**Kick-off: linear module with carriage, 1,200 mm stroke**

Builders of handling and assembly machines keep asking us for a ready-made straight axis that they can bolt down, fit with their own motor and load the same day. We will offer a linear module with a carriage, sold without motor or controls. Plan for 1,000 a year, as a middle-priced product.

**Work**
- Stroke 1,200 mm.
- Payload 88 kg lying flat, or 20 kg with the module upright. Its centre of mass is over the carriage's middle, up to 50 mm above the mounting face.
- Speed at least 150 mm/s, acceleration 3 m/s².
- Short peaks of 1,750 N thrust at the mounting face, from at most 3.1 N m at the input shaft.
- Return to a position within 0.01 mm from the same side.

**Room**
- At most 1,650 mm long with the shaft, 145 mm wide and 85 mm high. At most 16 kg.

**Neighbours**
- Machine beds have two rows of M6 holes, 108 mm apart, on a 100 mm pitch. Other frames are screwed on from below with M8.
- Tooling plates take eight M6 screws, 108 mm apart across and 60 and 95 mm apart lengthwise, and two 6 mm pins on the cross centreline, 108 mm apart.
- Motor adapters have a hollow 40 mm spigot up to 4 mm long, four M5 screws on a 37 mm square, and a coupling for a 10 mm shaft, 18 mm long.

**Surroundings**
- Dry workshop with dust and falling chips. These must stay out of the guide and drive wherever the carriage stands.
- Greasing from outside, with covers on.
- If the customer's control fails at full speed and thrust, the carriage must stop inside the module without damage.

We have general machining, sheet metal, welding and assembly in house. Around us are the usual suppliers of castings, profiles, plastics, rubber, springs, forgings, heat treatment, grinding, plating and standard drive parts.

# The design

## What the loads come to

The carriage will weigh about 1.6 kg. Accelerating it with the payload takes 90 kg × 3 m/s² = 270 N, or about 300 N with an allowance for drag. Upright, 21.6 kg × 12.8 m/s² = 277 N. The hard case in normal work is the 1,750 N peak. It acts at the mounting face, 44.5 mm above the drive line, and tips the carriage with 78 N m.

## Three choices that fix the layout

| Choice | Option | At the brief's limits | Result |
|---|---|---|---|
| Drive | Toothed belt, 30 mm pulley | 3.1 N m / 15 mm = 207 N | Needs a gearbox |
| | Ball screw, 8 mm lead | 2,190 N from 3.1 N m, before drag | Chosen |
| Guide | Two bought size 15 rails | Blocks 34 + 34 and nut 28 = 96 mm, before any nut housing, in 97 mm between the screw pockets | No room side by side |
| | Balls between slider and base walls | Fits an 84 mm channel | Chosen |
| Cover | Bellows folding to a sixth | 240 mm at each end of the slider, about 1,840 mm long | Too long |
| | Steel strip passing through the carriage | 50 mm at each end of the slider, 1,456 mm long | Chosen |

## Lead, diameter and bearings of the screw

At 90% efficiency, an 8 mm lead needs 1,750 × 0.008 / (2π × 0.9) = 2.48 N m, which leaves 0.62 N m for drag. A 10 mm lead would need 3.09 N m, and 6 N at the seals alone would make that 3.11 N m. A 16 mm lead would need 5 N m. A 5 mm lead would need 1,800 rpm for 150 mm/s, and the screw whirls before that.

With the carriage at the drive end, 1.31 m of screw hangs free. With a core of about 13.5 mm, held at one end and pinned at the other, it whirls at 15.4 / (2π L²) × √(EI/ρA) ≈ 1,480 rpm. We run to 1,200 rpm, which is 160 mm/s with the 8 mm lead. Buckling over 1,225 mm comes at 2.05π²EI/L² ≈ 4.5 kN. A 12 mm screw with a 10 mm core would buckle at 1.4 kN, so 16 mm it is.

The drive end is fixed in a pair of 7001 angular contact bearings. A locking ring clamps the outer rings; a spacer and slotted nut clamp the inner ones. The far end floats in a 6000 bearing with 2 mm behind it. Over 30 K the screw grows 0.5 mm. Held at both ends while the base stays cool, it would load the bearings with several kN.

Both end plates have 0.25 mm of play each way on their dowels. They are tightened with the carriage run up to them, so the nut sets the screw in line with the guide.

## Balls running in an aluminium base

Each side has one circuit of 62 balls of 4 mm, with the rows 83 mm apart. About 25 balls a side carry load. The payload puts 863 / 50 = 17 N on each, or 24 N along its 45 degree contact, about 1,100 MPa. With the peak thrust the end balls see about 155 N and 2,000 MPa.

Aluminium would dent, so hardened steel raceways, 9.6 × 5.6 mm, are pressed into milled seats in base and slider. Metal rolled over their bevels locks them. Their grooves are ground afterwards, which removes the errors of pressing.

Moulded caps turn the balls into plastic return tubes. A wire keeps each row in the slider while it is out of the base.

## A strip that climbs over the slider

The strip is 90 mm wide and 0.2 mm thick. Magnets in two top rails hold its edges. Inside the carriage it rises 9.5 mm over deflectors, on bends of 63 mm radius: E·t/2R = 193,000 × 0.2 / 126 = 306 MPa, against a yield of about 965 MPa for full hard 301 strip. The bends reverse at every pass, so fatigue, above all at the laser-cut edges, is still to be worked out and tested. Two crowned bars carry it between the deflectors, and a sprung shoe at each end lays it down again.

The top rails are separate pieces. Without them the channel is open 74 mm wide for pressing, staking and grinding; with them the opening is 64 mm.

## Grease, seals and end stops

One nipple on the carriage's flank feeds both ball circuits and the nut through drilled galleries. The 1 mm holes in the return tubes leave the nut its share. Rubber lips guard the guide's ends and the gap above each ball row.

Two polyurethane buffers at each end meet the slider 2 mm beyond the stroke. They have 5.5 mm to give before the hood reaches the strip's clamp screws.

The module carries no cables or hoses. Motor, encoder and switches are the customer's.

## Materials and processes at 1,000 a year

| Pieces | Material | Process and what it asks |
|---|---|---|
| Base, top rails, slider | Aluminium 6063-T6 | Extruded, then machined and anodised: one section along the length |
| Raceways | 100Cr6 | Milled, hardened, ground |
| End plates | Aluminium 6061-T6 | Milled; the drive plate's bearing seat and motor recess bored in one set-up |
| Locking ring, spacer | Steel C45 | Turned |
| Stop posts; cap sleeves | Aluminium 6061-T6; stainless 303 | Turned from bar of their own diameter |
| Grease elbow | Brass C360 | Milled, turned, drilled |
| Cover strip, hold-down springs | Stainless 301 | Laser-cut; springs bent |
| Strip clamps, wiper plates | Stainless 304 | Laser-cut, flat |
| Ball retainers | Stainless 304 | Wire, bent in one plane |
| Caps, turn guides, bars, deflectors, shoes | Acetal | Moulded: draft, even walls |
| Return tubes | Acetal | Cut from tube |
| Hood | PA6-GF30 | Moulded; snaps formed through the pad windows |
| Buffers | TPU | Moulded |
| Wipers; side seals | NBR | Moulded; extruded |

Screw with nut, bearings, balls, lock nut, circlip, magnets, nipple, O-ring, plugs, dowels and screws are bought.

## Building and servicing it

1. Press, stake and grind the raceways. Fit rails and magnets.
2. Close the ball circuits on the slider, then feed the balls in past the retainers. Their grade sets the preload.
3. Bolt in the nut with its screw, which already carries the far bearing, and run the slider into the base from the drive end.
4. Fit the plates and the drive-end bearings, and align the plates with the carriage.
5. Lay the strip, clamp the drive end, and snap on the hood. Clamp the far end without pull, because the wave draws the strip in.

In service the tooling plate comes off, the hood unsnaps and the strip changes from above. Worn base raceways mean a new base.

## Check against the brief

| Target | Verdict |
|---|---|
| Stroke 1,200 mm | Met, with 2 mm more at each end |
| 88 kg flat | Met statically by calculation, 2,000 MPa at the worst ball before preload, against the 4,200 MPa behind ISO 76 static ratings; preload and rolling life are to be worked out |
| 20 kg upright | Met, 277 N of the drive's 1,750 N; the screw runs back, so the motor needs a brake |
| 1,750 N from 3.1 N m | Met by calculation, 2.48 N m, with 0.62 N m left for seal and bearing drag; a 16 × 8 screw is harder to buy than a 16 × 10, and its nut's load rating and fit are to be checked |
| 150 mm/s | To be checked: 160 mm/s with the 8 mm lead is 0.8 of whirling speed only if the 16 × 8 screw's core is about 13.5 mm |
| 3 m/s² | Met, about 300 N: 0.42 N m, and 0.15 N m to spin up the 2 kg screw, of 3.1 N m |
| Repeat within 0.01 mm | To be tested |
| 1,650 × 145 × 85 mm | Met: 1,456 long, 129 over the nipple, 76 high |
| 16 kg | About 14 kg estimated; to be weighed |
| Bed, tooling, adapter | Met: M6 rows 108 mm apart on a 100 mm pitch, M8 threads below; eight M6 and two pins on top at the plates' spacings; 40 mm recess, M5 on a 37 mm square, shaft 10 × 18 mm; the base's last pair of holes is 50 mm from its neighbours, off the bed's pitch |
| Dust and chips | To be tested, with the hood's rim 2 mm above the rails. Rails and magnets are 1,410 − 2 × 0.5 = 1,409 mm long, because rails of 1,404 mm would leave a 5.5 mm opening under the strip at the far end. The rail screws lie evenly about the middle, so that one rail fits both sides; the 0.5 mm slits left at the rails' ends are to be tested for dust |
| Greasing with covers on | Met at the nipple; the split between nut and circuits is to be tested |
| Stop at full speed and thrust | To be tested; estimated 3 to 4 mm of the 5.5, and the payload then tips the carriage harder than the 1,750 N peak does; a buffer squeezed 3 mm of its 7 also swells from 12 to about 15 mm, against the nut's flange 1 mm away, so buffer or flange must be reshaped. The estimate is for 1,750 N; with the 8 mm lead, 3.1 N m pushes with 3.1 × 2π × 0.9 / 0.008 = 2,190 N, and buffers, bearings and the guide's end balls are to be checked for that |
| Middle price | Not costed |

Two trade-offs remain. The 7001 pair is sized for working thrust and takes 1,750 N only as a short peak, which its maker's static rating has yet to confirm. Grinding the grooves in the assembled base must be bought in, because we have no machine for it.

design.py (build123d, millimetres) builds the pieces and their assembly, and ends with product, the parts list, where each made piece names the folder of its shop programs. Its other words: bodies: what moves as one, the first standing still; joins: how the copies of a body hold; joints: a tree, each at 0 in the pose drawn; stops: copies that meet at the end of a range; couples: gears, screws, belts and cables; order: each copy with the way it comes from, and how far; show: about six seconds of the product at work; bends: pressed aside as the other moves; carries: the load of its use; yearly: how many are made in a year; spec: the ratings, loads, sizes and flows of such a product; tools: tool points with their payload; unit: two parts of one bought reducer or screw. Part 1 of 2:

FILE: design.py
"""Ball screw linear module, 120 wide, 1200 stroke, with embedded raceways and a cover strip."""
import math

from build123d import *


# x runs from the base's drive end to its far end; heights (_Z) count from its underside.

# Base
BASE_L, BASE_W = 1410, 120
SHOULDER_Z, UPPER_W, WALL_Z, TOP_Z = 37, 96, 51, 57
BAND_Z, BAND_DEEP = (11, 26), 0.4  # the land below the band is the side datum
CHANNEL_W, FLOOR_Z = 84, 7
LEDGE_Y, LEDGE_Z = 37, 43  # the wall's head, which takes the rail screws
WALL_BAND_Z, MOUTH = (9, 38), (4, 0.8)  # the milled band that the seals run on, and its lead-in at the drive end
RELIEF_W, RELIEF_DEEP = 60, 0.5  # between the two seating lands
MOUNT_Y, MOUNT_FIRST, MOUNT_PITCH, MOUNT_STEPS = 54, 30, 100, 13
MOUNT_X = [MOUNT_FIRST + k * MOUNT_PITCH for k in range(MOUNT_STEPS + 1)] + [BASE_L - MOUNT_FIRST]
POCKET_W, POCKET_Z = 11, 31.5  # for ISO 4762 M6 heads from above
MOUNT_M, MOUNT_THREAD, MOUNT_HOLE = 8, 16, 6.8  # for screws from below
PIN_D, PIN_DEEP = 6, 8  # H7, for ISO 8734 pins in base and carriage
BASE_PINS = [(MOUNT_X[k] + MOUNT_PITCH / 2, -MOUNT_Y) for k in (0, MOUNT_STEPS - 1)]  # midway between mounting holes

# Top rails, magnets and cover strip
RAIL_X = 0.5  # the sawn ends stay clear of both end plates, which seat on the base alone
RAIL_L, RAIL_LINE_Z, RAIL_BEVEL = BASE_L - 2 * RAIL_X, 54, 1.2
RAIL_IN_Y, RAIL_LIP = 32, 2.5
RAIL_SCREW_Y, RAIL_SCREW_L, RAIL_SCREW_THREAD, RAIL_SINK_D = 41.5, 12, 7, 6.9  # under the strip
RAIL_SCREW_X = [22.5 + k * 195 for k in range(8)]  # even about the middle: one rail fits both sides
MAGNET_Y, MAGNET_W, MAGNET_T = 35, 3, 1.5
STRIP_W, STRIP_T = 90, 0.2
STRIP_SET = 1.5  # each way, in slots: the far end stays free until the hood's shoes have formed the wave, and is clamped as it lies
LIFT_Z, LIFT_FLAT, LIFT_END = 66.5, 45, 93  # the strip's wave inside the carriage
LIFT_ANGLE = math.degrees(2 * math.atan((LIFT_Z - TOP_Z) / (LIFT_END - LIFT_FLAT)))
LIFT_R = (LIFT_END - LIFT_FLAT) / 2 / math.sin(math.radians(LIFT_ANGLE))
CREST_R = 500  # the strip's own arch between the deflectors
CREST_ANGLE = math.degrees(math.asin(LIFT_FLAT / (CREST_R - LIFT_R)))
CREST_Z = LIFT_Z + (CREST_R - LIFT_R) * (1 - math.cos(math.radians(CREST_ANGLE)))
CLAMP_W, CLAMP_T, CLAMP_SCREW_X, CLAMP_SCREW_Y, CLAMP_THREAD = 11, 1, 6, 32, 6

# End plates
AXIS_Z = 31.5
PLATE_T, PLATE_LOW_Z, PLATE_EDGE = 13, 0.5, 0.6
PLATE_CORNER_R = 2
FOOT_SCREW, EAR_SCREW = (46, 6.5), (55.5, 31)  # y, z
END_SCREWS = [(s * y, z) for y, z in (FOOT_SCREW, EAR_SCREW) for s in (-1, 1)]
END_SCREW_L, END_SCREW_THREAD, HEAD_BORE, HEAD_DEEP = 20, 14, 9.5, 5.4
DOWELS, DOWEL_D, DOWEL_L, DOWEL_DEEP = [(-53, 17), (53, 17)], 4, 12, 7
DOWEL_FLOAT = 0.25  # each way: a plate hangs on its dowels until the screw, held by the carriage, has centred it
RECESS_D, RECESS_DEEP = 40, 11  # H7, centres the motor adapter; clear to 4 deep for its spigot
ADAPTER_SQUARE, ADAPTER_THREAD = 37, 8
BOSS_D, BOSS_L, LIP_D = 46, 18, 23  # bearing housing
FAR_SEAT_DEEP, FAR_ROOM_D, FAR_ROOM_DEEP = 9, 18, 11
POSTS = [(-29, 42.5), (29, 42.5)]
POST_D, POST_SPIGOT_D, POST_SPIGOT_L, POST_TIGHT = 12, 6, 7, 0.025
BUFFER_L, BUFFER_CORE_D, BUFFER_STEM_D, BUFFER_STEM_L = 7, 2.5, 5, 5  # 95 Shore A; a pair should stop 88 kg from full speed under 1750 N in 3 to 4; to be checked for the 2190 N that 3.1 N m gives
SOFT_TIGHT = 0.4  # on the diameter of a polyurethane stem

# Ball screw and its bearings
SCREW_D, LEAD = 16, 8
SHAFT_D, SHAFT_END_X, SHAFT_L = 10, -33, 18  # h7, for the coupling
FIXED_BEARING = (12, 28, 8)  # 7001, a pair; 1750 N is its peak, the payload at 3 m/s2 asks 300
FAR_BEARING = (10, 26, 8)  # 6000
INNER_RING_WALL = 2.55
FIXED_X = -1  # outer face of the pair
SHOULDER_X = FIXED_X + 2 * FIXED_BEARING[2]
FAR_FLOAT = 2  # behind the far bearing, for the scatter of screw and base and for heat
FAR_X = BASE_L + FAR_SEAT_DEEP - FAR_FLOAT - FAR_BEARING[2]  # the screw's far shoulder
FAR_JOURNAL_L, CLIP_GROOVE_D, CLIP_GROOVE_W, CLIP_T = 10, 9.6, 1.1, 1  # DIN 471
SPACER_D, SPACER_L = 16, 6
LOCK_D, LOCK_L, LOCK_SLOT, LOCK_THREAD_L = 21, 7.6, (3, 1.5), 9  # M12 x 1
RING_D, RING_T, RING_BORE, RING_PCD, RING_THREAD = 39.8, 5, 23, 34, 8
RING_SINK_D, RING_SINK_DEEP = 6, 2  # for the screws' heads, open to the rim
RING_GAP = 0.8  # under the flange: the spigot still clamps a pair that is 0.5 narrow
RING_SPIGOT = FIXED_X + PLATE_T - RECESS_DEEP + RING_GAP
NUT_D, NUT_L, FLANGE_D, FLANGE_T, FLANGE_FLATS, NUT_PCD = 28, 57, 48, 10, 40, 38  # DIN 69051
NUT_ANGLES, NUT_SCREW_THREAD = (0, 45, 135, 180, 225, 315), 12  # six M5
OIL_M, OIL_THREAD = 6, 7  # the nut's oil hole, M6 x 1, in a flat of its flange

# Ball guide
BALL_D, BALLS, BALL_Y, BALL_Z = 4, 62, 41.5, 22
TURN_R, TRACK_D, TRACK_LEAD = 5.5, 4.4, 0.3
TURN_Y, RETURN_Y = BALL_Y - TURN_R, BALL_Y - 2 * TURN_R
TUBE_D, TUBE_WALL, RETURN_D = 6, 0.75, 6.3  # the balls come back through a tube in each return bore
RACE_W, RACE_T, RACE_BEVEL, RACE_LEAD = 9.6, 5.6, 1, 0.4
RACE_SEAT_W = RACE_W - 0.03  # milled, a press fit; the grooves are ground after staking, both in one clamping
RACE_END_ROOM = 1.5  # at each end of the base: a raceway grows as it is hardened, and stays clear of the plates
STAKE_DEEP, STAKE_OFF = 0.7, 0.9  # the roller's track beside each edge of a seat
BOND = 0.05  # magnets and side seals
RACE_GAP = CHANNEL_W / 2 - BALL_Y  # from the ball line to each raceway's face
ARCH_OFFSET = 0.06  # Gothic arch of 0.52 ball diameters, with 45 degree contact; graded balls set the preload
ARCH_R = BALL_D / 2 + ARCH_OFFSET * math.sqrt(2)
RUN_IN_L, RUN_IN_DEEP = 4, 0.3  # eases the balls under load
RACE_SLOT_W, RACE_SLOT_DEEP = 1.5, 3.4  # room for the retainer and for grease
CAP_T, CAP_WALL, CAP_FOOT, CAP_EAR_D = 10.5, 1.6, 2.2, 7.8
CAP_SCREW_Y, CAP_SCREW_DZ, CAP_SCREW_L, CAP_THREAD = 33.5, 9, 20, 8.5
SLEEVE_D, SLEEVE_BORE, SEAT_D, SLEEVE_SEAT = 5, 3.2, 5.05, 2  # sleeves locate each cap and take its screws' load
SCOOP_R, SCOOP_START = 1.7, 4  # the turn's outer wall, in the base's groove
TONGUE_W, TONGUE_Y, TONGUE_START = 1, 44, 1  # its tip runs in the raceway's slot, under the balls, and lifts them at 15 degrees
GUIDE_R, GUIDE_HIGH = 4, 6.5
DIMPLE_D, DIMPLE_DEEP = 3.2, 0.6  # sinks the gate's vestige under the turn guide's seating face
WIRE_D, WIRE_BEND_R, WIRE_Y, HOOK_Y, HOOK_L = 1, 2, 44.6, 34, 2
WIPER_T, WIPER_PLATE_T, WIPER_IN_Y, WIPER_HIGH = 1.5, 1, 28.5, 26.6
SEAL_Z, SEAL_W, SEAL_DEEP = 33, 2, 3
SEAL_LIP, WIPER_LIP = (2.6, 0.6), (3, 0.9)  # length, wall: thin lips that lean on the base and bend: about 6 N of drag in all
SEAL_BEND, WIPER_BEND, WIPER_SQUEEZE = 0.6, 0.2, 0.2  # of the extruded lip and the moulded one at the base's wall, and under the plate
SLEEVE_L = SLEEVE_SEAT + CAP_T + WIPER_T - WIPER_SQUEEZE

# Slider
STROKE, CARRIAGE_X = 1200, 554
OVERTRAVEL = 2  # to the buffers; these have 5.5 of room before the hood reaches the clamp screws
SPEED = 160  # mm/s: 0.8 of the screw's whirling speed at this length
SLIDER_L, SLIDER_W, PAD_Z, PAD_IN_Y = 110, 116.8, 76, 49
PADS = [(-55, -22), (-10, 10), (22, 55)]
LOAD_X, LOAD_Y, LOAD_THREAD = (-47.5, -30, 30, 47.5), 54, 12  # M6
BODY_Y, BODY_LOW_Z, BODY_TOP_Z = BALL_Y - RACE_GAP, 9, 36.5
STOP_Y, STOP_Z = 35.5, 47.5  # the shoulders that meet the buffers
NECK_Y, WING_Z, DECK_Z = 31, 58, 65
CORE_D, NUT_SEAT_L = 27.2, 49
NIPPLE_X, NIPPLE_THREAD, PORT_Z, FLAG_X, FLAG_THREAD = 21.5, 5.5, 63, 4.2, 7
FEED_D, FEED_Z, DROP_Y, CROSS_Z, LINK_D = 3, 62.2, 20, 54, 4  # grease galleries
METER_D = 1  # holes in the return tubes, which leave the nut its share of the grease
NUT_FEED_Z, NUT_FEED_L, GALLERY_L = 55.5, 33, 78  # to the nut: drilled from the drive end and from the far end
PLUG_THREAD, PLUG_L, FEED_PLUG_M, FEED_PLUG_THREAD = 7.5, 6, 8, 9.5
ELBOW_D, ELBOW_H, ELBOW_FLATS, ELBOW_Z, ELBOW_BORE = 12, 7, 9.8, 52, 2  # from the gallery to the nut's oil hole
ELBOW_STEM_L, ELBOW_RELIEF = 6.5, (4.6, 1.5)
PORT_RING, PORT_SEAT_D, PORT_SEAT_DEEP = (3.5, 1.5), 6.6, 1.1  # O-ring between elbow and slider, squeezed 20%
BAR_Y, BAR_W, BAR_TOP_W, BAR_Z, BAR_PLAY, BAR_WALL = 10, 7, 5, 63, 0.2, 1.5  # sliding bars
DEFLECTOR_X, DEFLECTOR_W, DEFLECTOR_Z, DEFLECTOR_WALL = (41, 68), 56, 60, 1.8
DEFLECTOR_R, WELL_X, WELL_Y, WELL_D, WELL_THREAD = 4.5, 49, 18, 6.2, 7  # its screws lie in wells
FIRST_X = (BASE_L - STROKE) / 2 - OVERTRAVEL  # the carriage's middle when it meets the buffers
POST_L = FIRST_X - SLIDER_L / 2 - BUFFER_L

# Hood and hold-downs
HOOD_L, HOOD_W, HOOD_LOW_Z, HOOD_TOP_Z, HOOD_FLAT_L = 202, 120, 59, 75.5, 122
RAMP_Z, NOSE_Z, NOSE_W, NOSE_R, NOSE_NOTCH = 70.5, 64, 100, 10, (52, 1)
FLAG_NOTCH_D, NIPPLE_NOTCH_D = 8, 11
HOOD_WALL, DRAFT, WINDOW_PLAY = 1.5, 0.6, 0.2
LAND_Z = HOOD_TOP_Z - HOOD_WALL
BARB_X, BARB_W, BARB_Z, BARB_CATCH = 39, 10, 61, 0.8
CATCH_DEEP, CATCH_R, CATCH_Z = 1, 10, BARB_Z + 0.2
HOOD_RIB_X, HOOD_RIB = (-36, -12, 12, 36), (1, 2)
LEAF_T, LEAF_W, LEAF_ANGLE, LEAF_BEND_R = 0.4, 36, 15, 2
LEAF_X, LEAF_Z, LEAF_SCREW_X, LEAF_SCREW_Y = (51, 58.5, 96.5), 69, 54.5, 12  # root, knee, tip
SHOE_L, SHOE_W, SHOE_Z, SHOE_CROWN_R = 50, 7, 60, 10
STUD_D, STUD_HEAD = 2.5, (4, 1)

PITCH = {3: 0.5, 4: 0.7, 5: 0.8, 6: 1, 8: 1.25}
TAP_DRILL = {3: 2.5, 4: 3.3, 5: 4.2, 6: 5, 8: 6.8}
CLEARANCE = {3: 3.4, 5: 5.5}
SIDES = (-1, 1)
UP, DOWN = (Align.CENTER, Align.CENTER, Align.MIN), (Align.CENTER, Align.CENTER, Align.MAX)


def facing(at, way):
    """A place whose z axis points the given way."""
    return Plane(origin=at, z_dir=way).location


def square(side):
    """The four corners (y, z) of a square about the screw's axis."""
    return [(a * side / 2, AXIS_Z + b * side / 2) for a in SIDES for b in SIDES]


NUT_SCREWS = [(NUT_PCD / 2 * math.cos(math.radians(a)), AXIS_Z + NUT_PCD / 2 * math.sin(math.radians(a))) for a in NUT_ANGLES]
RING_SCREWS = [(s * RING_PCD / 2, AXIS_Z) for s in SIDES] + [(0, AXIS_Z + s * RING_PCD / 2) for s in SIDES]
CAP_SCREWS = [(a * CAP_SCREW_Y, BALL_Z + b * CAP_SCREW_DZ) for a in SIDES for b in SIDES]


def point_of(d):
    """Length of a 118 degree drill's point."""
    return d / 2 / math.tan(math.radians(59))


def core_depth(m, thread):
    return thread + 3 * PITCH[m]


def drilled(d, depth):
    Cylinder(d / 2, depth, align=DOWN, mode=Mode.SUBTRACT)
    with Locations((0, 0, -depth)):
        Cone(0, d / 2, point_of(d), align=DOWN, mode=Mode.SUBTRACT)


def tapped(m, thread, depth=None):
    Cylinder(m / 2, thread, align=DOWN, mode=Mode.SUBTRACT)
    drilled(TAP_DRILL[m], depth or core_depth(m, thread))


def lead_in(d, size):
    Cone(d / 2, d / 2 + size, size, align=DOWN, mode=Mode.SUBTRACT)


def reamed(d, depth):
    """A blind H7 hole; the drill has gone 1 further."""
    Cylinder(d / 2, depth, align=DOWN, mode=Mode.SUBTRACT)
    drilled(d - 0.2, depth + 1)
    lead_in(d, 0.3)


def both_sides(half):
    return half + [(-y, z) for y, z in reversed(half)]


def corners(sketch, *points):
    """The sketch's corners at these points, on both sides of its middle."""
    return [v for v in sketch.vertices() if any(math.hypot(abs(v.X) - x, v.Y - y) < 1e-4 for x, y in points)]


def race_seat(face_y, way, staked):
    """A raceway's seat in a wall at face_y, from below to above; way: +1 if the metal lies outward.
    As milled it is a plain slot. Staking rolls a vee beside each edge, whose metal closes over the raceway's bevel."""
    half = RACE_SEAT_W / 2
    track = half + STAKE_OFF
    lip = [(0, track + STAKE_DEEP), (STAKE_DEEP, track), (0, track - STAKE_DEEP), (0, half - RACE_BEVEL), (RACE_BEVEL, half)]
    low = [*(lip if staked else [(0, half)]), (RACE_T, half)]
    return [(face_y + way * d, BALL_Z - h) for d, h in low] + [(face_y + way * d, BALL_Z + h) for d, h in reversed(low)]


# ---------------------------------------------------------------- base

def base_section(staked):
    side, upper, inner = BASE_W / 2, UPPER_W / 2, CHANNEL_W / 2
    with BuildSketch() as section:
        Polygon(*both_sides([
            (RELIEF_W / 2, RELIEF_DEEP), (RELIEF_W / 2 + RELIEF_DEEP, 0), (side, 0),
            (side, BAND_Z[0]), (side - BAND_DEEP, BAND_Z[0] + BAND_DEEP), (side - BAND_DEEP, BAND_Z[1] - BAND_DEEP), (side, BAND_Z[1]),
            (side, SHOULDER_Z), (upper, SHOULDER_Z), (upper, WALL_Z), (LEDGE_Y, WALL_Z), (LEDGE_Y, LEDGE_Z),
            (inner, LEDGE_Z - inner + LEDGE_Y), *reversed(race_seat(inner, 1, staked)), (inner, FLOOR_Z)]), align=None)
        fillet(corners(section, (inner, FLOOR_Z)), 2)
        fillet(corners(section, (side, SHOULDER_Z), (upper, SHOULDER_Z)), 0.8)
        fillet(corners(section, (upper, WALL_Z), (LEDGE_Y, WALL_Z)), 0.5)
    return section.sketch


def make_base(staked=True):
    inner, (mouth_l, mouth_deep) = CHANNEL_W / 2, MOUTH
    with BuildPart() as base:
        extrude(Plane.YZ * base_section(staked), amount=BASE_L, dir=(1, 0, 0))
        with BuildSketch(Plane.XY.offset(WALL_BAND_Z[0])):  # lead-in for wipers and seals
            Polygon((0, -inner - mouth_deep), (mouth_l, -inner), (mouth_l, inner), (0, inner + mouth_deep), align=None)
        extrude(amount=WALL_BAND_Z[1] - WALL_BAND_Z[0], mode=Mode.SUBTRACT)
        with BuildSketch(Plane.XY.offset(POCKET_Z)):  # pockets, open to the flank
            with Locations(*[(x, s * (MOUNT_Y + POCKET_W / 2)) for x in MOUNT_X for s in SIDES]):
                SlotCenterToCenter(POCKET_W, POCKET_W, rotation=90)
        extrude(amount=WALL_Z - POCKET_Z, mode=Mode.SUBTRACT)
        with Locations(*[facing((x, s * MOUNT_Y, 0), (0, 0, -1)) for x in MOUNT_X for s in SIDES]):
            tapped(MOUNT_M, MOUNT_THREAD, POCKET_Z + 1)
        with Locations(*[facing((x, y, 0), (0, 0, -1)) for x, y in BASE_PINS]):
            reamed(PIN_D, PIN_DEEP)
        with Locations(*[(x, s * RAIL_SCREW_Y, WALL_Z) for x in RAIL_SCREW_X for s in SIDES]):
            tapped(3, RAIL_SCREW_THREAD)
        for x, way in ((0, -1), (BASE_L, 1)):
            with Locations(*[facing((x, y, z), (way, 0, 0)) for y, z in END_SCREWS]):
                tapped(5, END_SCREW_THREAD)
            with Locations(*[facing((x, y, z), (way, 0, 0)) for y, z in DOWELS]):
                drilled(DOWEL_D, DOWEL_DEEP + 1)  # H7
                lead_in(DOWEL_D, 0.3)
    return base.part


def rail_section():
    upper, lip = UPPER_W / 2, LEDGE_Y - 0.3
    with BuildSketch() as section:
        Polygon((RAIL_IN_Y, TOP_Z), (RAIL_IN_Y, RAIL_LINE_Z), (lip - RAIL_LIP, RAIL_LINE_Z - 1), (lip - RAIL_LIP, WALL_Z - 2), (lip, WALL_Z - 2),
                (lip, WALL_Z), (upper, WALL_Z), (upper, TOP_Z), align=None)
        chamfer(corners(section, (upper, TOP_Z)), RAIL_BEVEL)
        fillet(corners(section, (upper, WALL_Z), (lip, WALL_Z - 2), (lip - RAIL_LIP, WALL_Z - 2), (RAIL_IN_Y, TOP_Z)), 0.5)
        with Locations((upper, RAIL_LINE_Z)):
            Circle(0.5, mode=Mode.SUBTRACT)
        with Locations((MAGNET_Y, TOP_Z)):
            Rectangle(MAGNET_W + 0.2, 2 * (MAGNET_T + 0.1), mode=Mode.SUBTRACT)
    return section.sketch


def make_top_rail():
    with BuildPart() as rail:
        extrude(Plane.YZ * rail_section(), amount=RAIL_L, dir=(1, 0, 0))
        with Locations(*[(x - RAIL_X, RAIL_SCREW_Y, TOP_Z) for x in RAIL_SCREW_X]):
            CounterSinkHole(CLEARANCE[3] / 2, RAIL_SINK_D / 2, counter_sink_angle=90)
    return rail.part


def make_magnet_strip():
    with BuildPart() as magnet:
        Box(RAIL_L, MAGNET_W, MAGNET_T, align=(Align.MIN, Align.CENTER, Align.MIN))
    return magnet.part


def raceway(length):
    """Lies along x with its grooved face on z = 0."""
    edge = RACE_W / 2
    with BuildSketch() as arch:
        with Locations((-ARCH_OFFSET, RACE_GAP + ARCH_OFFSET)):
            Circle(ARCH_R)
        with Locations((ARCH_OFFSET, RACE_GAP + ARCH_OFFSET)):
            Circle(ARCH_R, mode=Mode.INTERSECT)
        SlotOverall(2 * RACE_SLOT_DEEP, RACE_SLOT_W, rotation=90)
    with BuildPart() as race:
        with BuildSketch(Plane.YZ):
            Polygon(*both_sides([(edge - RACE_LEAD, -RACE_T), (edge, RACE_LEAD - RACE_T), (edge, -RACE_BEVEL), (edge - RACE_BEVEL, 0)]), align=None)
            add(arch.sketch, mode=Mode.SUBTRACT)
        extrude(amount=length / 2, both=True)
        with BuildSketch(Plane.XZ):  # the face's ends are broken, for the wipers
            with Locations(*[(s * length / 2, 0) for s in SIDES]):
                RegularPolygon(RACE_LEAD, 4)
        extrude(amount=edge, both=True, mode=Mode.SUBTRACT)
        with Locations(*[facing((s * (length / 2 - RUN_IN_L / 2), 0, RACE_GAP - RUN_IN_DEEP / 2), (s * RUN_IN_L, 0, -RUN_IN_DEEP)) for s in SIDES]):
            Cylinder(BALL_D / 2, RUN_IN_L + 2, mode=Mode.SUBTRACT)
    return race.part


def make_base_raceway():
    return raceway(BASE_L - 2 * RACE_END_ROOM)


def make_slider_raceway():
    return raceway(SLIDER_L - 0.1)


# ---------------------------------------------------------------- cover strip

STRIP_RUNS = (CARRIAGE_X - LIFT_END + CLAMP_W, BASE_L + CLAMP_W - CARRIAGE_X - LIFT_END)
STRIP_WAVE = [(LIFT_R, LIFT_ANGLE), (LIFT_R, CREST_ANGLE - LIFT_ANGLE), (CREST_R, -2 * CREST_ANGLE),
              (LIFT_R, CREST_ANGLE - LIFT_ANGLE), (LIFT_R, LIFT_ANGLE)]  # radius of the underside, angle
STRIP_SLOT = (CLEARANCE[3] + 2 * STRIP_SET, CLEARANCE[3])


def make_cover_strip():
    with BuildPart() as strip:
        with BuildSketch(Plane.XZ):
            with BuildLine():
                for z in (0, STRIP_T):
                    run = Line((-CLAMP_W, z), (STRIP_RUNS[0] - CLAMP_W, z))
                    for radius, angle in STRIP_WAVE:
                        run = JernArc(run @ 1, run % 1, radius - math.copysign(z, angle), angle)
                    PolarLine(run @ 1, STRIP_RUNS[1], 0)
                for x in (-CLAMP_W, BASE_L + CLAMP_W):
                    Line((x, 0), (x, STRIP_T))
            make_face()
        extrude(amount=STRIP_W / 2, both=True)
        with BuildSketch():
            with Locations(*[(x, s * CLAMP_SCREW_Y) for x in (-CLAMP_SCREW_X, BASE_L + CLAMP_SCREW_X) for s in SIDES]):
                SlotOverall(*STRIP_SLOT)
        extrude(amount=1, both=True, mode=Mode.SUBTRACT)
    return strip.part


def make_strip_clamp():
    with BuildPart() as clamp:
        with BuildSketch():
            with Locations((-CLAMP_W / 2, 0)):
                RectangleRounded(CLAMP_W, STRIP_W, 0.5)
            with Locations(*[(-CLAMP_SCREW_X, s * CLAMP_SCREW_Y) for s in SIDES]):
                Circle(CLEARANCE[3] / 2, mode=Mode.SUBTRACT)
        extrude(amount=CLAMP_T)
    return clamp.part


# ---------------------------------------------------------------- end plates and bearings

PLATE_OUTLINE = both_sides([(BASE_W / 2, PLATE_LOW_Z), (BASE_W / 2, SHOULDER_Z), (UPPER_W / 2, SHOULDER_Z), (UPPER_W / 2, TOP_Z)])


def end_plate():
    """What both plates share. The face that seats on the base is x = 0, the outer face looks toward -x."""
    outer = Plane.YZ.offset(-PLATE_T)
    with BuildPart() as plate:
        with BuildSketch(Plane.YZ) as outline:
            Polygon(*PLATE_OUTLINE, align=None)
            fillet(corners(outline, (UPPER_W / 2, SHOULDER_Z)), PLATE_CORNER_R)
            chamfer(corners(outline, *[p for p in PLATE_OUTLINE if p != (UPPER_W / 2, SHOULDER_Z)]), PLATE_EDGE)
        extrude(amount=-PLATE_T)
        chamfer(plate.faces().sort_by(Axis.X)[0].edges(), PLATE_EDGE)
        with Locations(*[facing((-PLATE_T, y, z), (-1, 0, 0)) for y, z in END_SCREWS]):
            CounterBoreHole(CLEARANCE[5] / 2, HEAD_BORE / 2, HEAD_DEEP)
        with BuildSketch(outer):  # the ears' counterbores run out to the side
            with Locations(*[(s * (EAR_SCREW[0] + HEAD_BORE / 2), EAR_SCREW[1]) for s in SIDES]):
                Rectangle(HEAD_BORE, HEAD_BORE)
        extrude(amount=HEAD_DEEP, mode=Mode.SUBTRACT)
        with Locations(*[facing((0, y, z), (1, 0, 0)) for y, z in DOWELS]):
            drilled(DOWEL_D + 2 * DOWEL_FLOAT, DOWEL_DEEP)
            lead_in(DOWEL_D + 2 * DOWEL_FLOAT, 0.3)
        with Locations(*[facing((0, y, z), (1, 0, 0)) for y, z in POSTS]):
            reamed(POST_SPIGOT_D, POST_SPIGOT_L + 0.5)
        with Locations(*[(-CLAMP_SCREW_X, s * CLAMP_SCREW_Y, TOP_Z) for s in SIDES]):
            tapped(3, CLAMP_THREAD)
    return plate.part


def make_drive_plate():
    with BuildPart() as plate:
        add(end_plate())
        with Locations(facing((0, 0, AXIS_Z), (1, 0, 0))):
            Cylinder(BOSS_D / 2, BOSS_L, align=UP)
        chamfer(plate.faces().sort_by(Axis.X)[-1].edges(), PLATE_EDGE)
        with Locations(facing((-PLATE_T, 0, AXIS_Z), (-1, 0, 0))):
            CounterBoreHole(LIP_D / 2, FIXED_BEARING[1] / 2, PLATE_T + SHOULDER_X)
            Cylinder(RECESS_D / 2, RECESS_DEEP, align=DOWN, mode=Mode.SUBTRACT)
            lead_in(RECESS_D, PLATE_EDGE)
            with Locations((0, 0, -RECESS_DEEP)):
                lead_in(FIXED_BEARING[1], 0.4)
        with Locations(*[facing((RECESS_DEEP - PLATE_T, y, z), (-1, 0, 0)) for y, z in RING_SCREWS]):
            tapped(3, RING_THREAD)
        with Locations(*[facing((-PLATE_T, y, z), (-1, 0, 0)) for y, z in square(ADAPTER_SQUARE)]):
            tapped(5, ADAPTER_THREAD)
            lead_in(5, 0.3)
    return plate.part


def make_far_plate():
    with BuildPart() as plate:
        add(end_plate())
        with Locations(facing((0, 0, AXIS_Z), (1, 0, 0))):
            CounterBoreHole(FAR_ROOM_D / 2, FAR_BEARING[1] / 2, FAR_SEAT_DEEP, FAR_ROOM_DEEP)
            lead_in(FAR_BEARING[1], PLATE_EDGE)
    return plate.part


def make_locking_ring():
    with BuildPart() as ring:
        Cylinder(RING_D / 2, RING_T, align=UP)
        chamfer(ring.edges().filter_by(GeomType.CIRCLE), 0.3)
        Cylinder(FIXED_BEARING[1] / 2 - 0.05, RING_SPIGOT, align=DOWN)
        chamfer(ring.faces().sort_by(Axis.Z)[0].edges(), 0.3)
        Hole(RING_BORE / 2)
        with PolarLocations(RING_PCD / 2, 4):
            Hole(CLEARANCE[3] / 2)
        with BuildSketch(Plane.XY.offset(RING_T)):
            with PolarLocations(RING_PCD / 2 + RING_SINK_D / 2, 4):
                SlotCenterToCenter(RING_SINK_D, RING_SINK_D)
        extrude(amount=-RING_SINK_DEEP, mode=Mode.SUBTRACT)
    return ring.part


def make_spacer():
    with BuildPart() as spacer:
        Cylinder(SPACER_D / 2, SPACER_L, align=UP)
        Hole(FIXED_BEARING[0] / 2 + 0.03)
        chamfer(spacer.edges().filter_by(GeomType.CIRCLE), 0.3)
    return spacer.part


def make_stop_post():
    with BuildPart() as post:
        Cylinder(POST_D / 2, POST_L, align=UP)
        Cylinder((POST_SPIGOT_D + POST_TIGHT) / 2, POST_SPIGOT_L, align=DOWN)
        chamfer(post.faces().sort_by(Axis.Z)[0].edges() + post.faces().sort_by(Axis.Z)[-1].edges(), 0.4)
        with Locations((0, 0, POST_L)):
            drilled(BUFFER_STEM_D, BUFFER_STEM_L + 1)
            lead_in(BUFFER_STEM_D, 0.3)
    return post.part


def make_buffer():
    with BuildPart() as buffer:
        Cone(POST_D / 2, POST_D / 2 - 0.15, BUFFER_L, align=UP)
        fillet(buffer.faces().sort_by(Axis.Z)[-1].edges(), 0.5)
        Cylinder((BUFFER_STEM_D + SOFT_TIGHT) / 2, BUFFER_STEM_L, align=DOWN)
        chamfer(buffer.faces().sort_by(Axis.Z)[0].edges(), 0.5)
        with Locations((0, 0, BUFFER_L)):
            Cone(BUFFER_CORE_D / 2 - 0.15, BUFFER_CORE_D / 2, BUFFER_L - 2, align=DOWN, mode=Mode.SUBTRACT)
    return buffer.part


# ---------------------------------------------------------------- slider and ball circuits

def slider_section(staked):
    side = SLIDER_W / 2
    with BuildSketch() as section:
        Polygon(*both_sides([
            (BODY_Y, BODY_LOW_Z), *race_seat(BODY_Y, -1, staked), (BODY_Y, BODY_TOP_Z), (STOP_Y, BODY_TOP_Z + BODY_Y - STOP_Y), (STOP_Y, STOP_Z),
            (NECK_Y, STOP_Z), (NECK_Y, WING_Z), (side, WING_Z), (side, PAD_Z), (PAD_IN_Y, PAD_Z), (PAD_IN_Y, DECK_Z)]), align=None)
        chamfer(corners(section, (BODY_Y, BODY_LOW_Z)), 1)
        fillet(corners(section, (NECK_Y, STOP_Z), (NECK_Y, WING_Z), (PAD_IN_Y, DECK_Z)), 1.5)
        with Locations(*[(s * BODY_Y, SEAL_Z) for s in SIDES]):
            Rectangle(2 * SEAL_DEEP, SEAL_W + 2 * BOND, mode=Mode.SUBTRACT)
        with Locations(*[(s * BAR_Y, 0) for s in SIDES]):
            Polygon(*both_sides([(BAR_W / 2 + BAR_PLAY, BAR_Z), (BAR_TOP_W / 2 + BAR_PLAY, DECK_Z)]), align=None, mode=Mode.SUBTRACT)
        with Locations((0, AXIS_Z)):
            Circle(CORE_D / 2, mode=Mode.SUBTRACT)
    return section.sketch


def make_slider(staked=True):
    end, side = SLIDER_L / 2, SLIDER_W / 2
    with BuildPart() as slider:
        extrude(Plane.YZ * slider_section(staked), amount=end, both=True)
        with BuildSketch(Plane.XY.offset(LAND_Z)):  # the hood rests between the pads
            for (_, a), (b, _) in zip(PADS, PADS[1:]):
                with Locations(((a + b) / 2, 0)):
                    Rectangle(b - a, HOOD_W)
        extrude(amount=PAD_Z - LAND_Z, mode=Mode.SUBTRACT)
        with BuildSketch(Plane.XY.offset(DEFLECTOR_Z)):  # the deflectors' pockets
            with Locations((-end, 0), (end, 0)):
                RectangleRounded(2 * (end - DEFLECTOR_X[0] + 0.1), DEFLECTOR_W + 0.4, DEFLECTOR_R)
        extrude(amount=DECK_Z - DEFLECTOR_Z, mode=Mode.SUBTRACT)
        with BuildSketch(Plane.XY.offset(WING_Z)):  # catches for the hood's barbs
            with Locations(*[(a * BARB_X, b * (side - CATCH_DEEP + CATCH_R)) for a in SIDES for b in SIDES]):
                SlotCenterToCenter(BARB_W + 1, 2 * CATCH_R)
        extrude(amount=CATCH_Z - WING_Z, mode=Mode.SUBTRACT)
        with Locations(*[(a * WELL_X, b * WELL_Y, DEFLECTOR_Z) for a in SIDES for b in SIDES]):
            tapped(3, WELL_THREAD)
        with Locations(*[(x, s * LOAD_Y, PAD_Z) for x in LOAD_X for s in SIDES]):
            tapped(6, LOAD_THREAD)
        with Locations(*[(0, s * LOAD_Y, PAD_Z) for s in SIDES]):
            reamed(PIN_D, PIN_DEEP)
        with Locations(facing((-end, 0, AXIS_Z), (-1, 0, 0))):  # the nut's seat, H7
            Cylinder(NUT_D / 2, NUT_SEAT_L, align=DOWN, mode=Mode.SUBTRACT)
            lead_in(NUT_D, 0.5)
        with Locations(*[facing((-end, y, z), (-1, 0, 0)) for y, z in NUT_SCREWS]):
            tapped(5, NUT_SCREW_THREAD)
        with Locations(*[facing((s * end, y, z), (s, 0, 0)) for y, z in CAP_SCREWS for s in SIDES]):
            tapped(3, CAP_THREAD)
            Cylinder(SEAT_D / 2, SLEEVE_SEAT, align=DOWN, mode=Mode.SUBTRACT)
        with Locations(*[facing((0, s * RETURN_Y, BALL_Z), (1, 0, 0)) for s in SIDES]):
            Hole(RETURN_D / 2)
        with Locations(*[facing((a * end, b * RETURN_Y, BALL_Z), (a, 0, 0)) for a in SIDES for b in SIDES]):
            lead_in(RETURN_D, 0.3)
        with Locations(*[facing((s * FLAG_X, -side, PORT_Z), (0, -1, 0)) for s in SIDES]):
            tapped(3, FLAG_THREAD)
        # Grease: nipple, feed, near drop, cross gallery, far drop; links to both return tubes; a gallery along the slider to the nut.
        with Locations(facing((NIPPLE_X, -side, PORT_Z), (0, -1, 0))):
            tapped(6, PLUG_THREAD - 1, PLUG_THREAD + 0.5)
        with Locations(facing((NIPPLE_X, -side, FEED_Z), (0, -1, 0))):
            drilled(FEED_D, side - DROP_Y)
        for s, top in ((-1, FEED_Z), (1, CROSS_Z)):
            with Locations(facing((NIPPLE_X, s * DROP_Y, BODY_LOW_Z), (0, 0, -1))):
                tapped(6, PLUG_THREAD, top - BODY_LOW_Z - 1.2)
            with Locations(facing((NIPPLE_X, s * BODY_Y, BALL_Z), (0, s, 0))):
                drilled(LINK_D, BODY_Y - DROP_Y)
        with Locations(facing((NIPPLE_X, NECK_Y, CROSS_Z), (0, 1, 0))):
            tapped(6, PLUG_THREAD, NECK_Y + DROP_Y - 1)
        with Locations(facing((end, 0, CROSS_Z), (1, 0, 0))):
            tapped(FEED_PLUG_M, FEED_PLUG_THREAD, GALLERY_L)
        with Locations(facing((-end, 0, NUT_FEED_Z), (-1, 0, 0))):
            drilled(FEED_D, NUT_FEED_L)
            Cylinder(PORT_SEAT_D / 2, PORT_SEAT_DEEP, align=DOWN, mode=Mode.SUBTRACT)
    return slider.part


def make_grease_elbow():
    """Screwed into the nut with sealant until its port looks along +x; the slider's end face then keeps it from turning."""
    port, (relief_d, relief_l) = NUT_FEED_Z - ELBOW_Z, ELBOW_RELIEF
    with BuildPart() as elbow:
        Cylinder(ELBOW_D / 2, ELBOW_H, align=UP)
        Box(ELBOW_FLATS, ELBOW_D, ELBOW_H, align=UP, mode=Mode.INTERSECT)
        Cylinder(relief_d / 2, relief_l, align=DOWN)
        with Locations((0, 0, -relief_l)):
            Cylinder(OIL_M / 2, ELBOW_STEM_L - relief_l, align=DOWN)
        chamfer(elbow.faces().sort_by(Axis.Z)[0].edges(), 0.7)
        with Locations(facing((0, 0, -ELBOW_STEM_L), (0, 0, -1))):
            drilled(ELBOW_BORE, ELBOW_STEM_L + port + ELBOW_BORE / 2)
        with Locations(facing((ELBOW_FLATS / 2, 0, port), (1, 0, 0))):
            drilled(ELBOW_BORE, ELBOW_FLATS / 2)
    return elbow.part


TUBE_L = SLIDER_L - 0.2


def make_return_tube():
    """However it lies in its bore, one of its four holes faces the grease link."""
    with BuildPart() as tube:
        with BuildSketch(Plane.YZ):
            Circle(TUBE_D / 2)
            Circle(TUBE_D / 2 - TUBE_WALL, mode=Mode.SUBTRACT)
        extrude(amount=TUBE_L / 2, both=True)
        with Locations(*[facing((s * TUBE_L / 2, 0, 0), (s, 0, 0)) for s in SIDES]):
            lead_in(TUBE_D - 2 * TUBE_WALL, TRACK_LEAD)
        with Locations(*[facing((NIPPLE_X, 0, 0), way) for way in ((0, 1, 0), (0, 0, 1))]):
            Hole(METER_D / 2)
    return tube.part


# Cap, guide, wiper and wiper plate: the origin lies on the turn's centre, z points away from the slider, x toward the base's wall.

def turn_room():
    """What the balls and the turn guide take out of a cap."""
    with BuildPart() as room:
        with BuildSketch():
            SlotOverall(2 * TURN_R + TRACK_D, TRACK_D)
            Polygon((0, -GUIDE_HIGH / 2 - 0.3), (GUIDE_R + 0.05, -GUIDE_HIGH / 2 - 0.05), (GUIDE_R + 0.05, GUIDE_HIGH / 2 + 0.05), (0, GUIDE_HIGH / 2 + 0.3), align=None)
            split(bisect_by=Plane.YZ)
        revolve(axis=Axis((0, 0, 0), (0, -1, 0)), revolution_arc=180)
        with Locations((-TURN_R, 0)):  # lead-in from the return tube
            Cone(TRACK_D / 2 + TRACK_LEAD, TRACK_D / 2 + TRACK_LEAD - 1, 1, align=UP)
    return room.part


def make_return_cap():
    ear, side, leg = CAP_SCREW_Y - TURN_Y, BODY_Y - TURN_Y, CAP_T - WIRE_D - 0.2
    tongue, bend = TONGUE_Y - TURN_Y, WIRE_Y - TURN_Y - WIRE_BEND_R
    back, seat = TURN_R + TRACK_D / 2 + CAP_WALL, GUIDE_HIGH / 2 + CAP_WALL
    with BuildPart() as cap:
        with BuildSketch():  # housing of the turn
            with Locations(((side - back) / 2, 0)):
                Rectangle(side + back, TRACK_D + 2 * CAP_WALL)
        extrude(amount=CAP_T, taper=DRAFT)
        chamfer(cap.faces().sort_by(Axis.Z)[-1].edges().sort_by(Axis.X)[0], back / 2)
        with BuildSketch():  # housing of the guide
            Polygon((0, -seat - 0.3), (side - 0.2, -seat), (side - 0.2, seat), (0, seat + 0.3), align=None)
        revolve(axis=Axis((0, 0, 0), (0, -1, 0)), revolution_arc=180)
        with BuildSketch():
            with Locations((ear, 0)):
                SlotCenterToCenter(2 * CAP_SCREW_DZ, CAP_EAR_D + 0.2, rotation=90)
        extrude(amount=CAP_FOOT)
        with BuildSketch():  # rib between the bosses
            with Locations((ear, 0)):
                Rectangle(CAP_WALL + 0.4, 2 * CAP_SCREW_DZ)
        extrude(amount=CAP_T, taper=DRAFT)
        with Locations(*[(ear, s * CAP_SCREW_DZ) for s in SIDES]):
            Cone(CAP_EAR_D / 2, CAP_EAR_D / 2 - 0.15, CAP_T, align=UP)
            Cone(SLEEVE_D / 2 + 0.08, SLEEVE_D / 2 + 0.18, CAP_T, align=UP, mode=Mode.SUBTRACT)
        with Locations((TURN_R, 0, SCOOP_START)):
            Cone(SCOOP_R, SCOOP_R - 0.15, CAP_T - SCOOP_START, align=UP)
        for z in (TONGUE_START, leg):  # the tongue
            with BuildSketch(Plane.XY.offset(SCOOP_START)):
                with Locations(((TURN_R + tongue) / 2, 0)):
                    Rectangle(tongue - TURN_R, TONGUE_W)
            extrude(amount=z - SCOOP_START, taper=DRAFT)
        add(turn_room(), mode=Mode.SUBTRACT)
        with BuildSketch(Plane.XZ):  # groove for the retainer's leg
            Polygon((HOOK_Y - TURN_Y - 1, leg), (bend, leg), (tongue, leg - tongue + bend), (tongue, CAP_T), (HOOK_Y - TURN_Y - 1, CAP_T), align=None)
        extrude(amount=WIRE_D / 2 + 0.15, both=True, mode=Mode.SUBTRACT)
    return cap.part


def make_cap_sleeve():
    with BuildPart() as sleeve:
        Cylinder(SLEEVE_D / 2, SLEEVE_L, align=UP)
        chamfer(sleeve.faces().sort_by(Axis.Z)[0].edges(), 0.3)
        Hole(SLEEVE_BORE / 2)
    return sleeve.part


def gate_dimple():
    with BuildPart() as dimple:
        Cone(DIMPLE_D / 2, DIMPLE_D / 2 - 0.2, DIMPLE_DEEP, align=UP)
    return dimple.part


def make_turn_guide():
    with BuildPart() as guide:
        with BuildSketch():
            Polygon((0, -GUIDE_HIGH / 2 - 0.25), (GUIDE_R, -GUIDE_HIGH / 2), (GUIDE_R, GUIDE_HIGH / 2), (0, GUIDE_HIGH / 2 + 0.25), align=None)
            with Locations((TURN_R, 0)):
                Circle(TRACK_D / 2, mode=Mode.SUBTRACT)
        revolve(axis=Axis((0, 0, 0), (0, -1, 0)), revolution_arc=180)
        with Locations(*[facing((s * TURN_R, 0, 0), (0, 0, -1)) for s in SIDES]):
            lead_in(TRACK_D - 1, TRACK_LEAD + 0.5)
        add(gate_dimple(), mode=Mode.SUBTRACT)
    return guide.part


def wiper_outline(side_y, screw_hole, hook_hole):
    with BuildSketch() as outline:
        with Locations(((WIPER_IN_Y + side_y) / 2 - TURN_Y, 0)):
            Rectangle(side_y - WIPER_IN_Y, WIPER_HIGH)
        fillet(outline.vertices().group_by(Axis.X)[0], 2)
        with Locations(*[(CAP_SCREW_Y - TURN_Y, s * CAP_SCREW_DZ) for s in SIDES]):
            Circle(screw_hole / 2, mode=Mode.SUBTRACT)
        with Locations((HOOK_Y - TURN_Y, 0)):
            Circle(hook_hole / 2, mode=Mode.SUBTRACT)
    return outline.sketch


FLANK_GAP = CHANNEL_W / 2 - BODY_Y
WIPER_REACH, WIPER_ROOT_R = FLANK_GAP + WIPER_BEND, BALL_D / 2 - FLANK_GAP


def wiper_flare(wall):
    """The outside of the wiper's lip, along the base's wall and round its groove, or with a wall the room in it."""
    root, radius, length = BODY_Y - TURN_Y - wall, WIPER_ROOT_R - wall, WIPER_LIP[0]
    with BuildPart() as flare:
        with BuildSketch(Plane.XZ):
            Polygon((0, WIPER_T), (root, WIPER_T), (root + WIPER_REACH, WIPER_T + length), (0, WIPER_T + length), align=None)
        extrude(amount=WIPER_HIGH / 2, both=True)
        with Locations((TURN_R, 0, WIPER_T)):
            Cone(radius, radius + WIPER_REACH, length, align=UP)
    return flare.part


def make_wiper():
    with BuildPart() as wiper:
        add(wiper_flare(0))
        add(wiper_flare(WIPER_LIP[1]), mode=Mode.SUBTRACT)
        extrude(wiper_outline(BODY_Y, SLEEVE_D, 3.2), amount=WIPER_T)
        with Locations((TURN_R, 0)):
            Cylinder(WIPER_ROOT_R, WIPER_T, align=UP)
    return wiper.part


def make_wiper_plate():
    with BuildPart() as plate:
        extrude(wiper_outline(BODY_Y - 1, CLEARANCE[3], WIRE_D + 0.8), amount=WIPER_PLATE_T)
    return plate.part


WIRE_LEG_X = SLIDER_L / 2 + CAP_T - WIRE_D / 2 - 0.1
WIRE_PATH = [(-WIRE_LEG_X - WIRE_BEND_R - HOOK_L, HOOK_Y), (-WIRE_LEG_X, HOOK_Y), (-WIRE_LEG_X, WIRE_Y),
             (WIRE_LEG_X, WIRE_Y), (WIRE_LEG_X, HOOK_Y), (WIRE_LEG_X + WIRE_BEND_R + HOOK_L, HOOK_Y)]


def make_ball_retainer():
    with BuildPart() as retainer:
        with BuildLine() as path:
            FilletPolyline(*WIRE_PATH, radius=WIRE_BEND_R)
        with BuildSketch(Plane(origin=WIRE_PATH[0], z_dir=(1, 0, 0))):
            Circle(WIRE_D / 2)
        sweep(path=path.line)
    return retainer.part


def seal_section():
    foot, top, reach, (length, wall) = BOND - SEAL_DEEP, SEAL_W / 2, FLANK_GAP + SEAL_BEND, SEAL_LIP
    with BuildSketch() as section:
        Polygon((foot, -top), (wall, -top), (wall, top), (reach, top + length), (reach - wall, top + length), (0, top), (foot, top), align=None)
    return section.sketch


def make_side_seal():
    with BuildPart() as seal:
        extrude(Plane.YZ * seal_section(), amount=SLIDER_L / 2 - 0.2, both=True)
    return seal.part


TURN_L = math.pi * TURN_R
CIRCUIT_L = 2 * (SLIDER_L + TURN_L)
BALL_RUNS = sorted((k * CIRCUIT_L / BALLS for k in range(1 - BALLS // 2, BALLS // 2 + 1)), key=abs, reverse=True)  # the deepest first


def track(run, side):
    """The point of a circuit that lies this far along it from the middle of its loaded row."""
    turned = min(max(abs(run) - SLIDER_L / 2, 0), TURN_L) / TURN_R
    x = min(abs(run), SLIDER_L / 2, CIRCUIT_L / 2 - abs(run)) + TURN_R * math.sin(turned)
    return Vector(math.copysign(x, run), side * (TURN_Y + TURN_R * math.cos(turned)), BALL_Z)


# ---------------------------------------------------------------- strip guides and hood

def bar_form(wall):
    """The sliding bar's outside, or with a wall the room under it."""
    with BuildPart() as form:
        with BuildSketch(Plane.XY.offset(BAR_Z)):
            Rectangle(2 * (DEFLECTOR_X[0] - 2 * BAR_PLAY - wall), BAR_TOP_W - 2 * wall)
        extrude(amount=CREST_Z - BAR_Z + 1, taper=1)
        with BuildSketch(Plane.XZ):  # the crown follows the strip's arch
            with Locations((0, CREST_Z - CREST_R)):
                Circle(CREST_R - 0.05 - wall)
        extrude(amount=BAR_W, both=True, mode=Mode.INTERSECT)
    return form.part


def make_sliding_bar():
    with BuildPart() as bar:
        add(bar_form(0))
        with BuildSketch(Plane.YZ):  # dovetail foot
            Polygon(*both_sides([(BAR_W / 2, BAR_Z), (BAR_TOP_W / 2 - 0.1, DECK_Z + 0.2)]), align=None)
        extrude(amount=DEFLECTOR_X[0] - 2 * BAR_PLAY - 0.5, both=True)
        add(bar_form(BAR_WALL), mode=Mode.SUBTRACT)
    return bar.part


def deflector_form(wall):
    """The deflector's outside, or with a wall the room under it."""
    root, tip = DEFLECTOR_X
    with BuildPart() as form:
        with BuildSketch(Plane.XY.offset(DEFLECTOR_Z)):
            with Locations(((root + tip - 2 * wall) / 2, 0)):
                RectangleRounded(tip - root - 4 * wall, DEFLECTOR_W - 2 * wall, DEFLECTOR_R - wall)
        extrude(amount=LIFT_Z - DEFLECTOR_Z + 1, taper=1.5)
        with BuildSketch(Plane.XZ):  # the crown follows the strip's wave
            with Locations((LIFT_FLAT, LIFT_Z - LIFT_R)):
                Circle(LIFT_R - 0.05 - wall)
                Rectangle(LIFT_FLAT, LIFT_R - 0.05 - wall, align=(Align.MAX, Align.MIN))
        extrude(amount=DEFLECTOR_W, both=True, mode=Mode.INTERSECT)
    return form.part


WELLS = [(WELL_X, s * WELL_Y, DEFLECTOR_Z) for s in SIDES]


def well_cores():
    with BuildPart() as cores:
        with Locations(*WELLS):
            Cylinder(CLEARANCE[3] / 2, DEFLECTOR_WALL, align=UP)
            with Locations((0, 0, DEFLECTOR_WALL)):
                Cone(WELL_D / 2, WELL_D / 2 + 0.15, LIFT_Z - DEFLECTOR_Z, align=UP)
    return cores.part


def make_strip_deflector():
    with BuildPart() as deflector:
        add(deflector_form(0))
        add(deflector_form(DEFLECTOR_WALL), mode=Mode.SUBTRACT)
        with Locations(*WELLS):
            Cone(WELL_D / 2 + 1.4, WELL_D / 2 + 1.55, DECK_Z - DEFLECTOR_Z + 0.3, align=UP)
        add(well_cores(), mode=Mode.SUBTRACT)
    return deflector.part


WINDOW_Y = SLIDER_W / 2 + WINDOW_PLAY


def hood_form(inside=False):
    """The hood's outside, or the room in it."""
    lean = (LAND_Z - HOOD_LOW_Z) * math.tan(math.radians(DRAFT))
    side_wall, wall = (HOOD_W / 2 - WINDOW_Y - lean, HOOD_WALL) if inside else (0, 0)
    flat, nose = HOOD_FLAT_L / 2, HOOD_L / 2
    with BuildPart() as form:
        with BuildSketch(Plane.XY.offset(HOOD_LOW_Z)) as plan:
            Polygon(*both_sides([(flat, -HOOD_W / 2), (nose, -NOSE_W / 2), (nose, NOSE_W / 2), (flat, HOOD_W / 2)]), align=None)
            fillet(plan.vertices(), NOSE_R)
            if inside:
                offset(amount=-side_wall)
        extrude(amount=PAD_Z - HOOD_LOW_Z, taper=DRAFT)
        with BuildSketch(Plane.XZ) as side:
            root = (flat - wall, RAMP_Z - wall)
            Polygon(*both_sides([(nose + 1, HOOD_LOW_Z - 1), (nose + 1, NOSE_Z - wall), root, (flat - wall - 0.2, HOOD_TOP_Z - wall)]), align=None)
            fillet(corners(side, root), 1.5 + wall)
        extrude(amount=HOOD_W, both=True, mode=Mode.INTERSECT)
    return form.part


def hood_windows():
    """The pads' windows, and under them the shafts through which the mould forms the barbs."""
    with BuildPart() as windows:
        with BuildSketch(Plane.XY.offset(LAND_Z)):
            for a, b in PADS:
                with Locations(*[((a + b) / 2, s * (PAD_IN_Y + SLIDER_W / 2) / 2) for s in SIDES]):
                    Rectangle(b - a + 2 * WINDOW_PLAY, SLIDER_W / 2 - PAD_IN_Y + 2 * WINDOW_PLAY)
        extrude(amount=HOOD_WALL + 1)
        for s in SIDES:
            with BuildSketch(Plane.YZ.offset(-BARB_X), Plane.YZ.offset(BARB_X)):
                Polygon(*[(s * y, z) for y, z in ((WINDOW_Y - 2.5, LAND_Z), (WINDOW_Y - 2, BARB_Z), (WINDOW_Y - 0.15, BARB_Z), (WINDOW_Y, LAND_Z))[::s]], align=None)
            extrude(amount=BARB_W / 2, both=True)
    return windows.part

def make_hood():
    tip = SLIDER_W / 2 - BARB_CATCH
    with BuildPart() as hood:
        add(hood_form())
        add(hood_form(inside=True), mode=Mode.SUBTRACT)
        for s in SIDES:  # barbs
            with BuildSketch(Plane.YZ.offset(-BARB_X), Plane.YZ.offset(BARB_X)):
                Polygon(*[(s * y, z) for y, z in ((WINDOW_Y, HOOD_LOW_Z), (WINDOW_Y + 0.5, HOOD_LOW_Z), (WINDOW_Y + 0.5, LAND_Z), (tip, LAND_Z), (tip, BARB_Z - 0.5))[::s]], align=None)
            extrude(amount=BARB_W / 2, both=True)
        add(hood_windows(), mode=Mode.SUBTRACT)
        with Locations(*[(x, 0, LAND_Z) for x in HOOD_RIB_X]):
            Box(HOOD_RIB[0], STRIP_W, HOOD_RIB[1], align=DOWN)
        with Locations(*[(a * (LEAF_SCREW_X + HOOD_FLAT_L / 2 - 1) / 2, b * LEAF_SCREW_Y, LAND_Z) for a in SIDES for b in SIDES]):
            Box(HOOD_FLAT_L / 2 - 1 - LEAF_SCREW_X, HOOD_RIB[0], LAND_Z - LEAF_Z, align=DOWN)  # gussets take the springs' moment
        with Locations(*[facing((a * LEAF_SCREW_X, b * LEAF_SCREW_Y, LEAF_Z), (0, 0, -1)) for a in SIDES for b in SIDES]):
            Cone(2.4, 2.2, LAND_Z - LEAF_Z, align=DOWN)
            Cylinder(0.85, LAND_Z - LEAF_Z + 0.2, align=DOWN, mode=Mode.SUBTRACT)
        with BuildSketch(Plane.XZ.offset(PAD_IN_Y)):  # for the flag screws and the nipple
            for x, d in ((-FLAG_X, FLAG_NOTCH_D), (FLAG_X, FLAG_NOTCH_D), (NIPPLE_X, NIPPLE_NOTCH_D)):
                with Locations((x, PORT_Z)):
                    Circle(d / 2)
                    Polygon((-d / 2, 0), (-d / 2 - 0.2, -6), (d / 2 + 0.2, -6), (d / 2, 0), align=None)
            with Locations((0, PORT_Z + 2)):
                Rectangle(2 * FLAG_X, 8, align=(Align.CENTER, Align.MAX))
        extrude(amount=HOOD_W / 2, mode=Mode.SUBTRACT)
        with Locations(*[(s * HOOD_L / 2, 0, HOOD_LOW_Z) for s in SIDES]):
            Box(4 * HOOD_WALL, NOSE_NOTCH[0], NOSE_NOTCH[1], align=UP, mode=Mode.SUBTRACT)
    return hood.part


LEAF_FOOT_X = LEAF_X[1] + (LEAF_Z - LEAF_T - SHOE_Z) / math.tan(math.radians(LEAF_ANGLE))
LEAF_PATH = [(LEAF_X[0], LEAF_Z - LEAF_T / 2), (LEAF_X[1], LEAF_Z - LEAF_T / 2), (LEAF_FOOT_X, SHOE_Z + LEAF_T / 2), (LEAF_X[2], SHOE_Z + LEAF_T / 2)]
SHOE_X = LIFT_END + 0.5
LEAF_HOLES = [(x, s * LEAF_SCREW_Y) for x in (LEAF_SCREW_X, SHOE_X) for s in SIDES]
LEAF_HOLE_D = STUD_D + 0.1


def make_hold_down_spring():
    with BuildPart() as leaf:
        with BuildSketch(Plane.XZ):
            with BuildLine():
                FilletPolyline(*LEAF_PATH, radius=LEAF_BEND_R + LEAF_T / 2)
            trace(line_width=LEAF_T)
        extrude(amount=LEAF_W / 2, both=True)
        with Locations(*[(x, y, SHOE_Z) for x, y in LEAF_HOLES]):
            Hole(LEAF_HOLE_D / 2)
    return leaf.part


SHOE_T = SHOE_Z - TOP_Z - STRIP_T


def make_hold_down_shoe(staked=True):
    """Its top is z = 0. As moulded, the studs are plain."""
    head_d, head_h = STUD_HEAD
    with BuildPart() as shoe:
        Box(SHOE_W - 1, SHOE_L, SHOE_T, align=DOWN)
        with Locations((0, 0, SHOE_CROWN_R - SHOE_T)):
            Cylinder(SHOE_CROWN_R, SHOE_L, rotation=(90, 0, 0), mode=Mode.INTERSECT)
        with Locations(*[(0, s * LEAF_SCREW_Y) for s in SIDES]):
            Cylinder(STUD_D / 2, LEAF_T + (0 if staked else head_h * (head_d / STUD_D) ** 2), align=UP)
            if staked:
                with Locations((0, 0, LEAF_T)):
                    Cylinder(head_d / 2, head_h, align=UP)
    return shoe.part


# ---------------------------------------------------------------- bought parts

def make_ball_screw():
    """Along z, in the module's own x."""
    journal, start = FIXED_BEARING[0], SHAFT_END_X + SHAFT_L
    with BuildPart() as screw:
        with Locations((0, 0, SHOULDER_X)):
            Cylinder(SCREW_D / 2, FAR_X - SHOULDER_X, align=UP)  # the ball thread, at its major diameter
        chamfer(screw.edges().filter_by(GeomType.CIRCLE), 0.5)
        for d, z, length in ((SHAFT_D, SHAFT_END_X, SHAFT_L), (journal, start, SHOULDER_X - start), (FAR_BEARING[0], FAR_X, FAR_JOURNAL_L)):
            with Locations((0, 0, z)):
                Cylinder(d / 2, length, align=UP)
        ends = screw.edges().filter_by(GeomType.CIRCLE).sort_by(Axis.Z)
        chamfer([ends[0], ends[-1]], 0.3)
        for d, z, width in ((CLIP_GROOVE_D, FAR_X + FAR_BEARING[2], CLIP_GROOVE_W), (journal - 1.4, start + LOCK_THREAD_L, 1.5)):
            with BuildSketch(Plane.XY.offset(z)):  # circlip groove, thread relief
                Circle(SCREW_D / 2)
                Circle(d / 2, mode=Mode.SUBTRACT)
            extrude(amount=width, mode=Mode.SUBTRACT)
    return screw.part


def make_ball_nut():
    """The flange seats on z = 0; its oil hole is in the flat at +y."""
    with BuildPart() as nut:
        Cylinder(FLANGE_D / 2, FLANGE_T, align=DOWN)
        Box(FLANGE_D, FLANGE_FLATS, FLANGE_T, align=DOWN, mode=Mode.INTERSECT)
        Cylinder(NUT_D / 2, NUT_L - FLANGE_T, align=UP)
        chamfer(nut.faces().sort_by(Axis.Z)[-1].edges(), 0.8)
        with Locations(*[(y, z - AXIS_Z) for y, z in NUT_SCREWS]):
            Hole(CLEARANCE[5] / 2)
        Hole(SCREW_D / 2)
        with Locations((0, 0, -FLANGE_T), (0, 0, NUT_L - FLANGE_T)):  # seats of the wipers
            Cylinder(SCREW_D / 2 + 3, 2, mode=Mode.SUBTRACT)
        with Locations(facing((0, FLANGE_FLATS / 2, -FLANGE_T / 2), (0, 1, 0))):
            Cylinder(OIL_M / 2, OIL_THREAD, align=DOWN, mode=Mode.SUBTRACT)
            Cylinder(TAP_DRILL[OIL_M] / 2, FLANGE_FLATS / 2, align=DOWN, mode=Mode.SUBTRACT)
    return nut.part


def make_port_ring():
    bore, cord = PORT_RING
    with BuildPart() as ring:
        Torus((bore + cord) / 2, cord / 2)
    return ring.part


def bearing_ring(size, outer):
    bore, outside, width = size
    between = bore / 2 + INNER_RING_WALL
    with BuildPart() as ring:
        Cylinder(outside / 2 if outer else between, width, align=UP)
        Hole(between + 0.2 if outer else bore / 2)
        chamfer(ring.edges().filter_by(GeomType.CIRCLE).group_by(SortBy.RADIUS)[-1 if outer else 0], 0.3)
    return ring.part


def make_lock_nut():
    with BuildPart() as nut:
        Cylinder(LOCK_D / 2, LOCK_L, align=UP)
        chamfer(nut.edges().filter_by(GeomType.CIRCLE), 0.5)
        Hole(FIXED_BEARING[0] / 2)
        with PolarLocations(LOCK_D / 2, 4, start_angle=45):
            Box(2 * LOCK_SLOT[1], LOCK_SLOT[0], LOCK_L, align=UP, mode=Mode.SUBTRACT)
    return nut.part


def make_circlip():
    inner = CLIP_GROOVE_D / 2
    with BuildPart() as clip:
        with BuildSketch():
            with Locations((0, 0.35)):
                Circle(inner + 1.45)
            with Locations((-2.7, -inner - 0.8), (2.7, -inner - 0.8)):
                RectangleRounded(3, 4, 0.5)
            Circle(inner, mode=Mode.SUBTRACT)
            Rectangle(2.4, 2 * inner, align=(Align.CENTER, Align.MAX), mode=Mode.SUBTRACT)
            with Locations((-2.7, -inner - 1.3), (2.7, -inner - 1.3)):
                Circle(0.75, mode=Mode.SUBTRACT)
        extrude(amount=CLIP_T)
    return clip.part
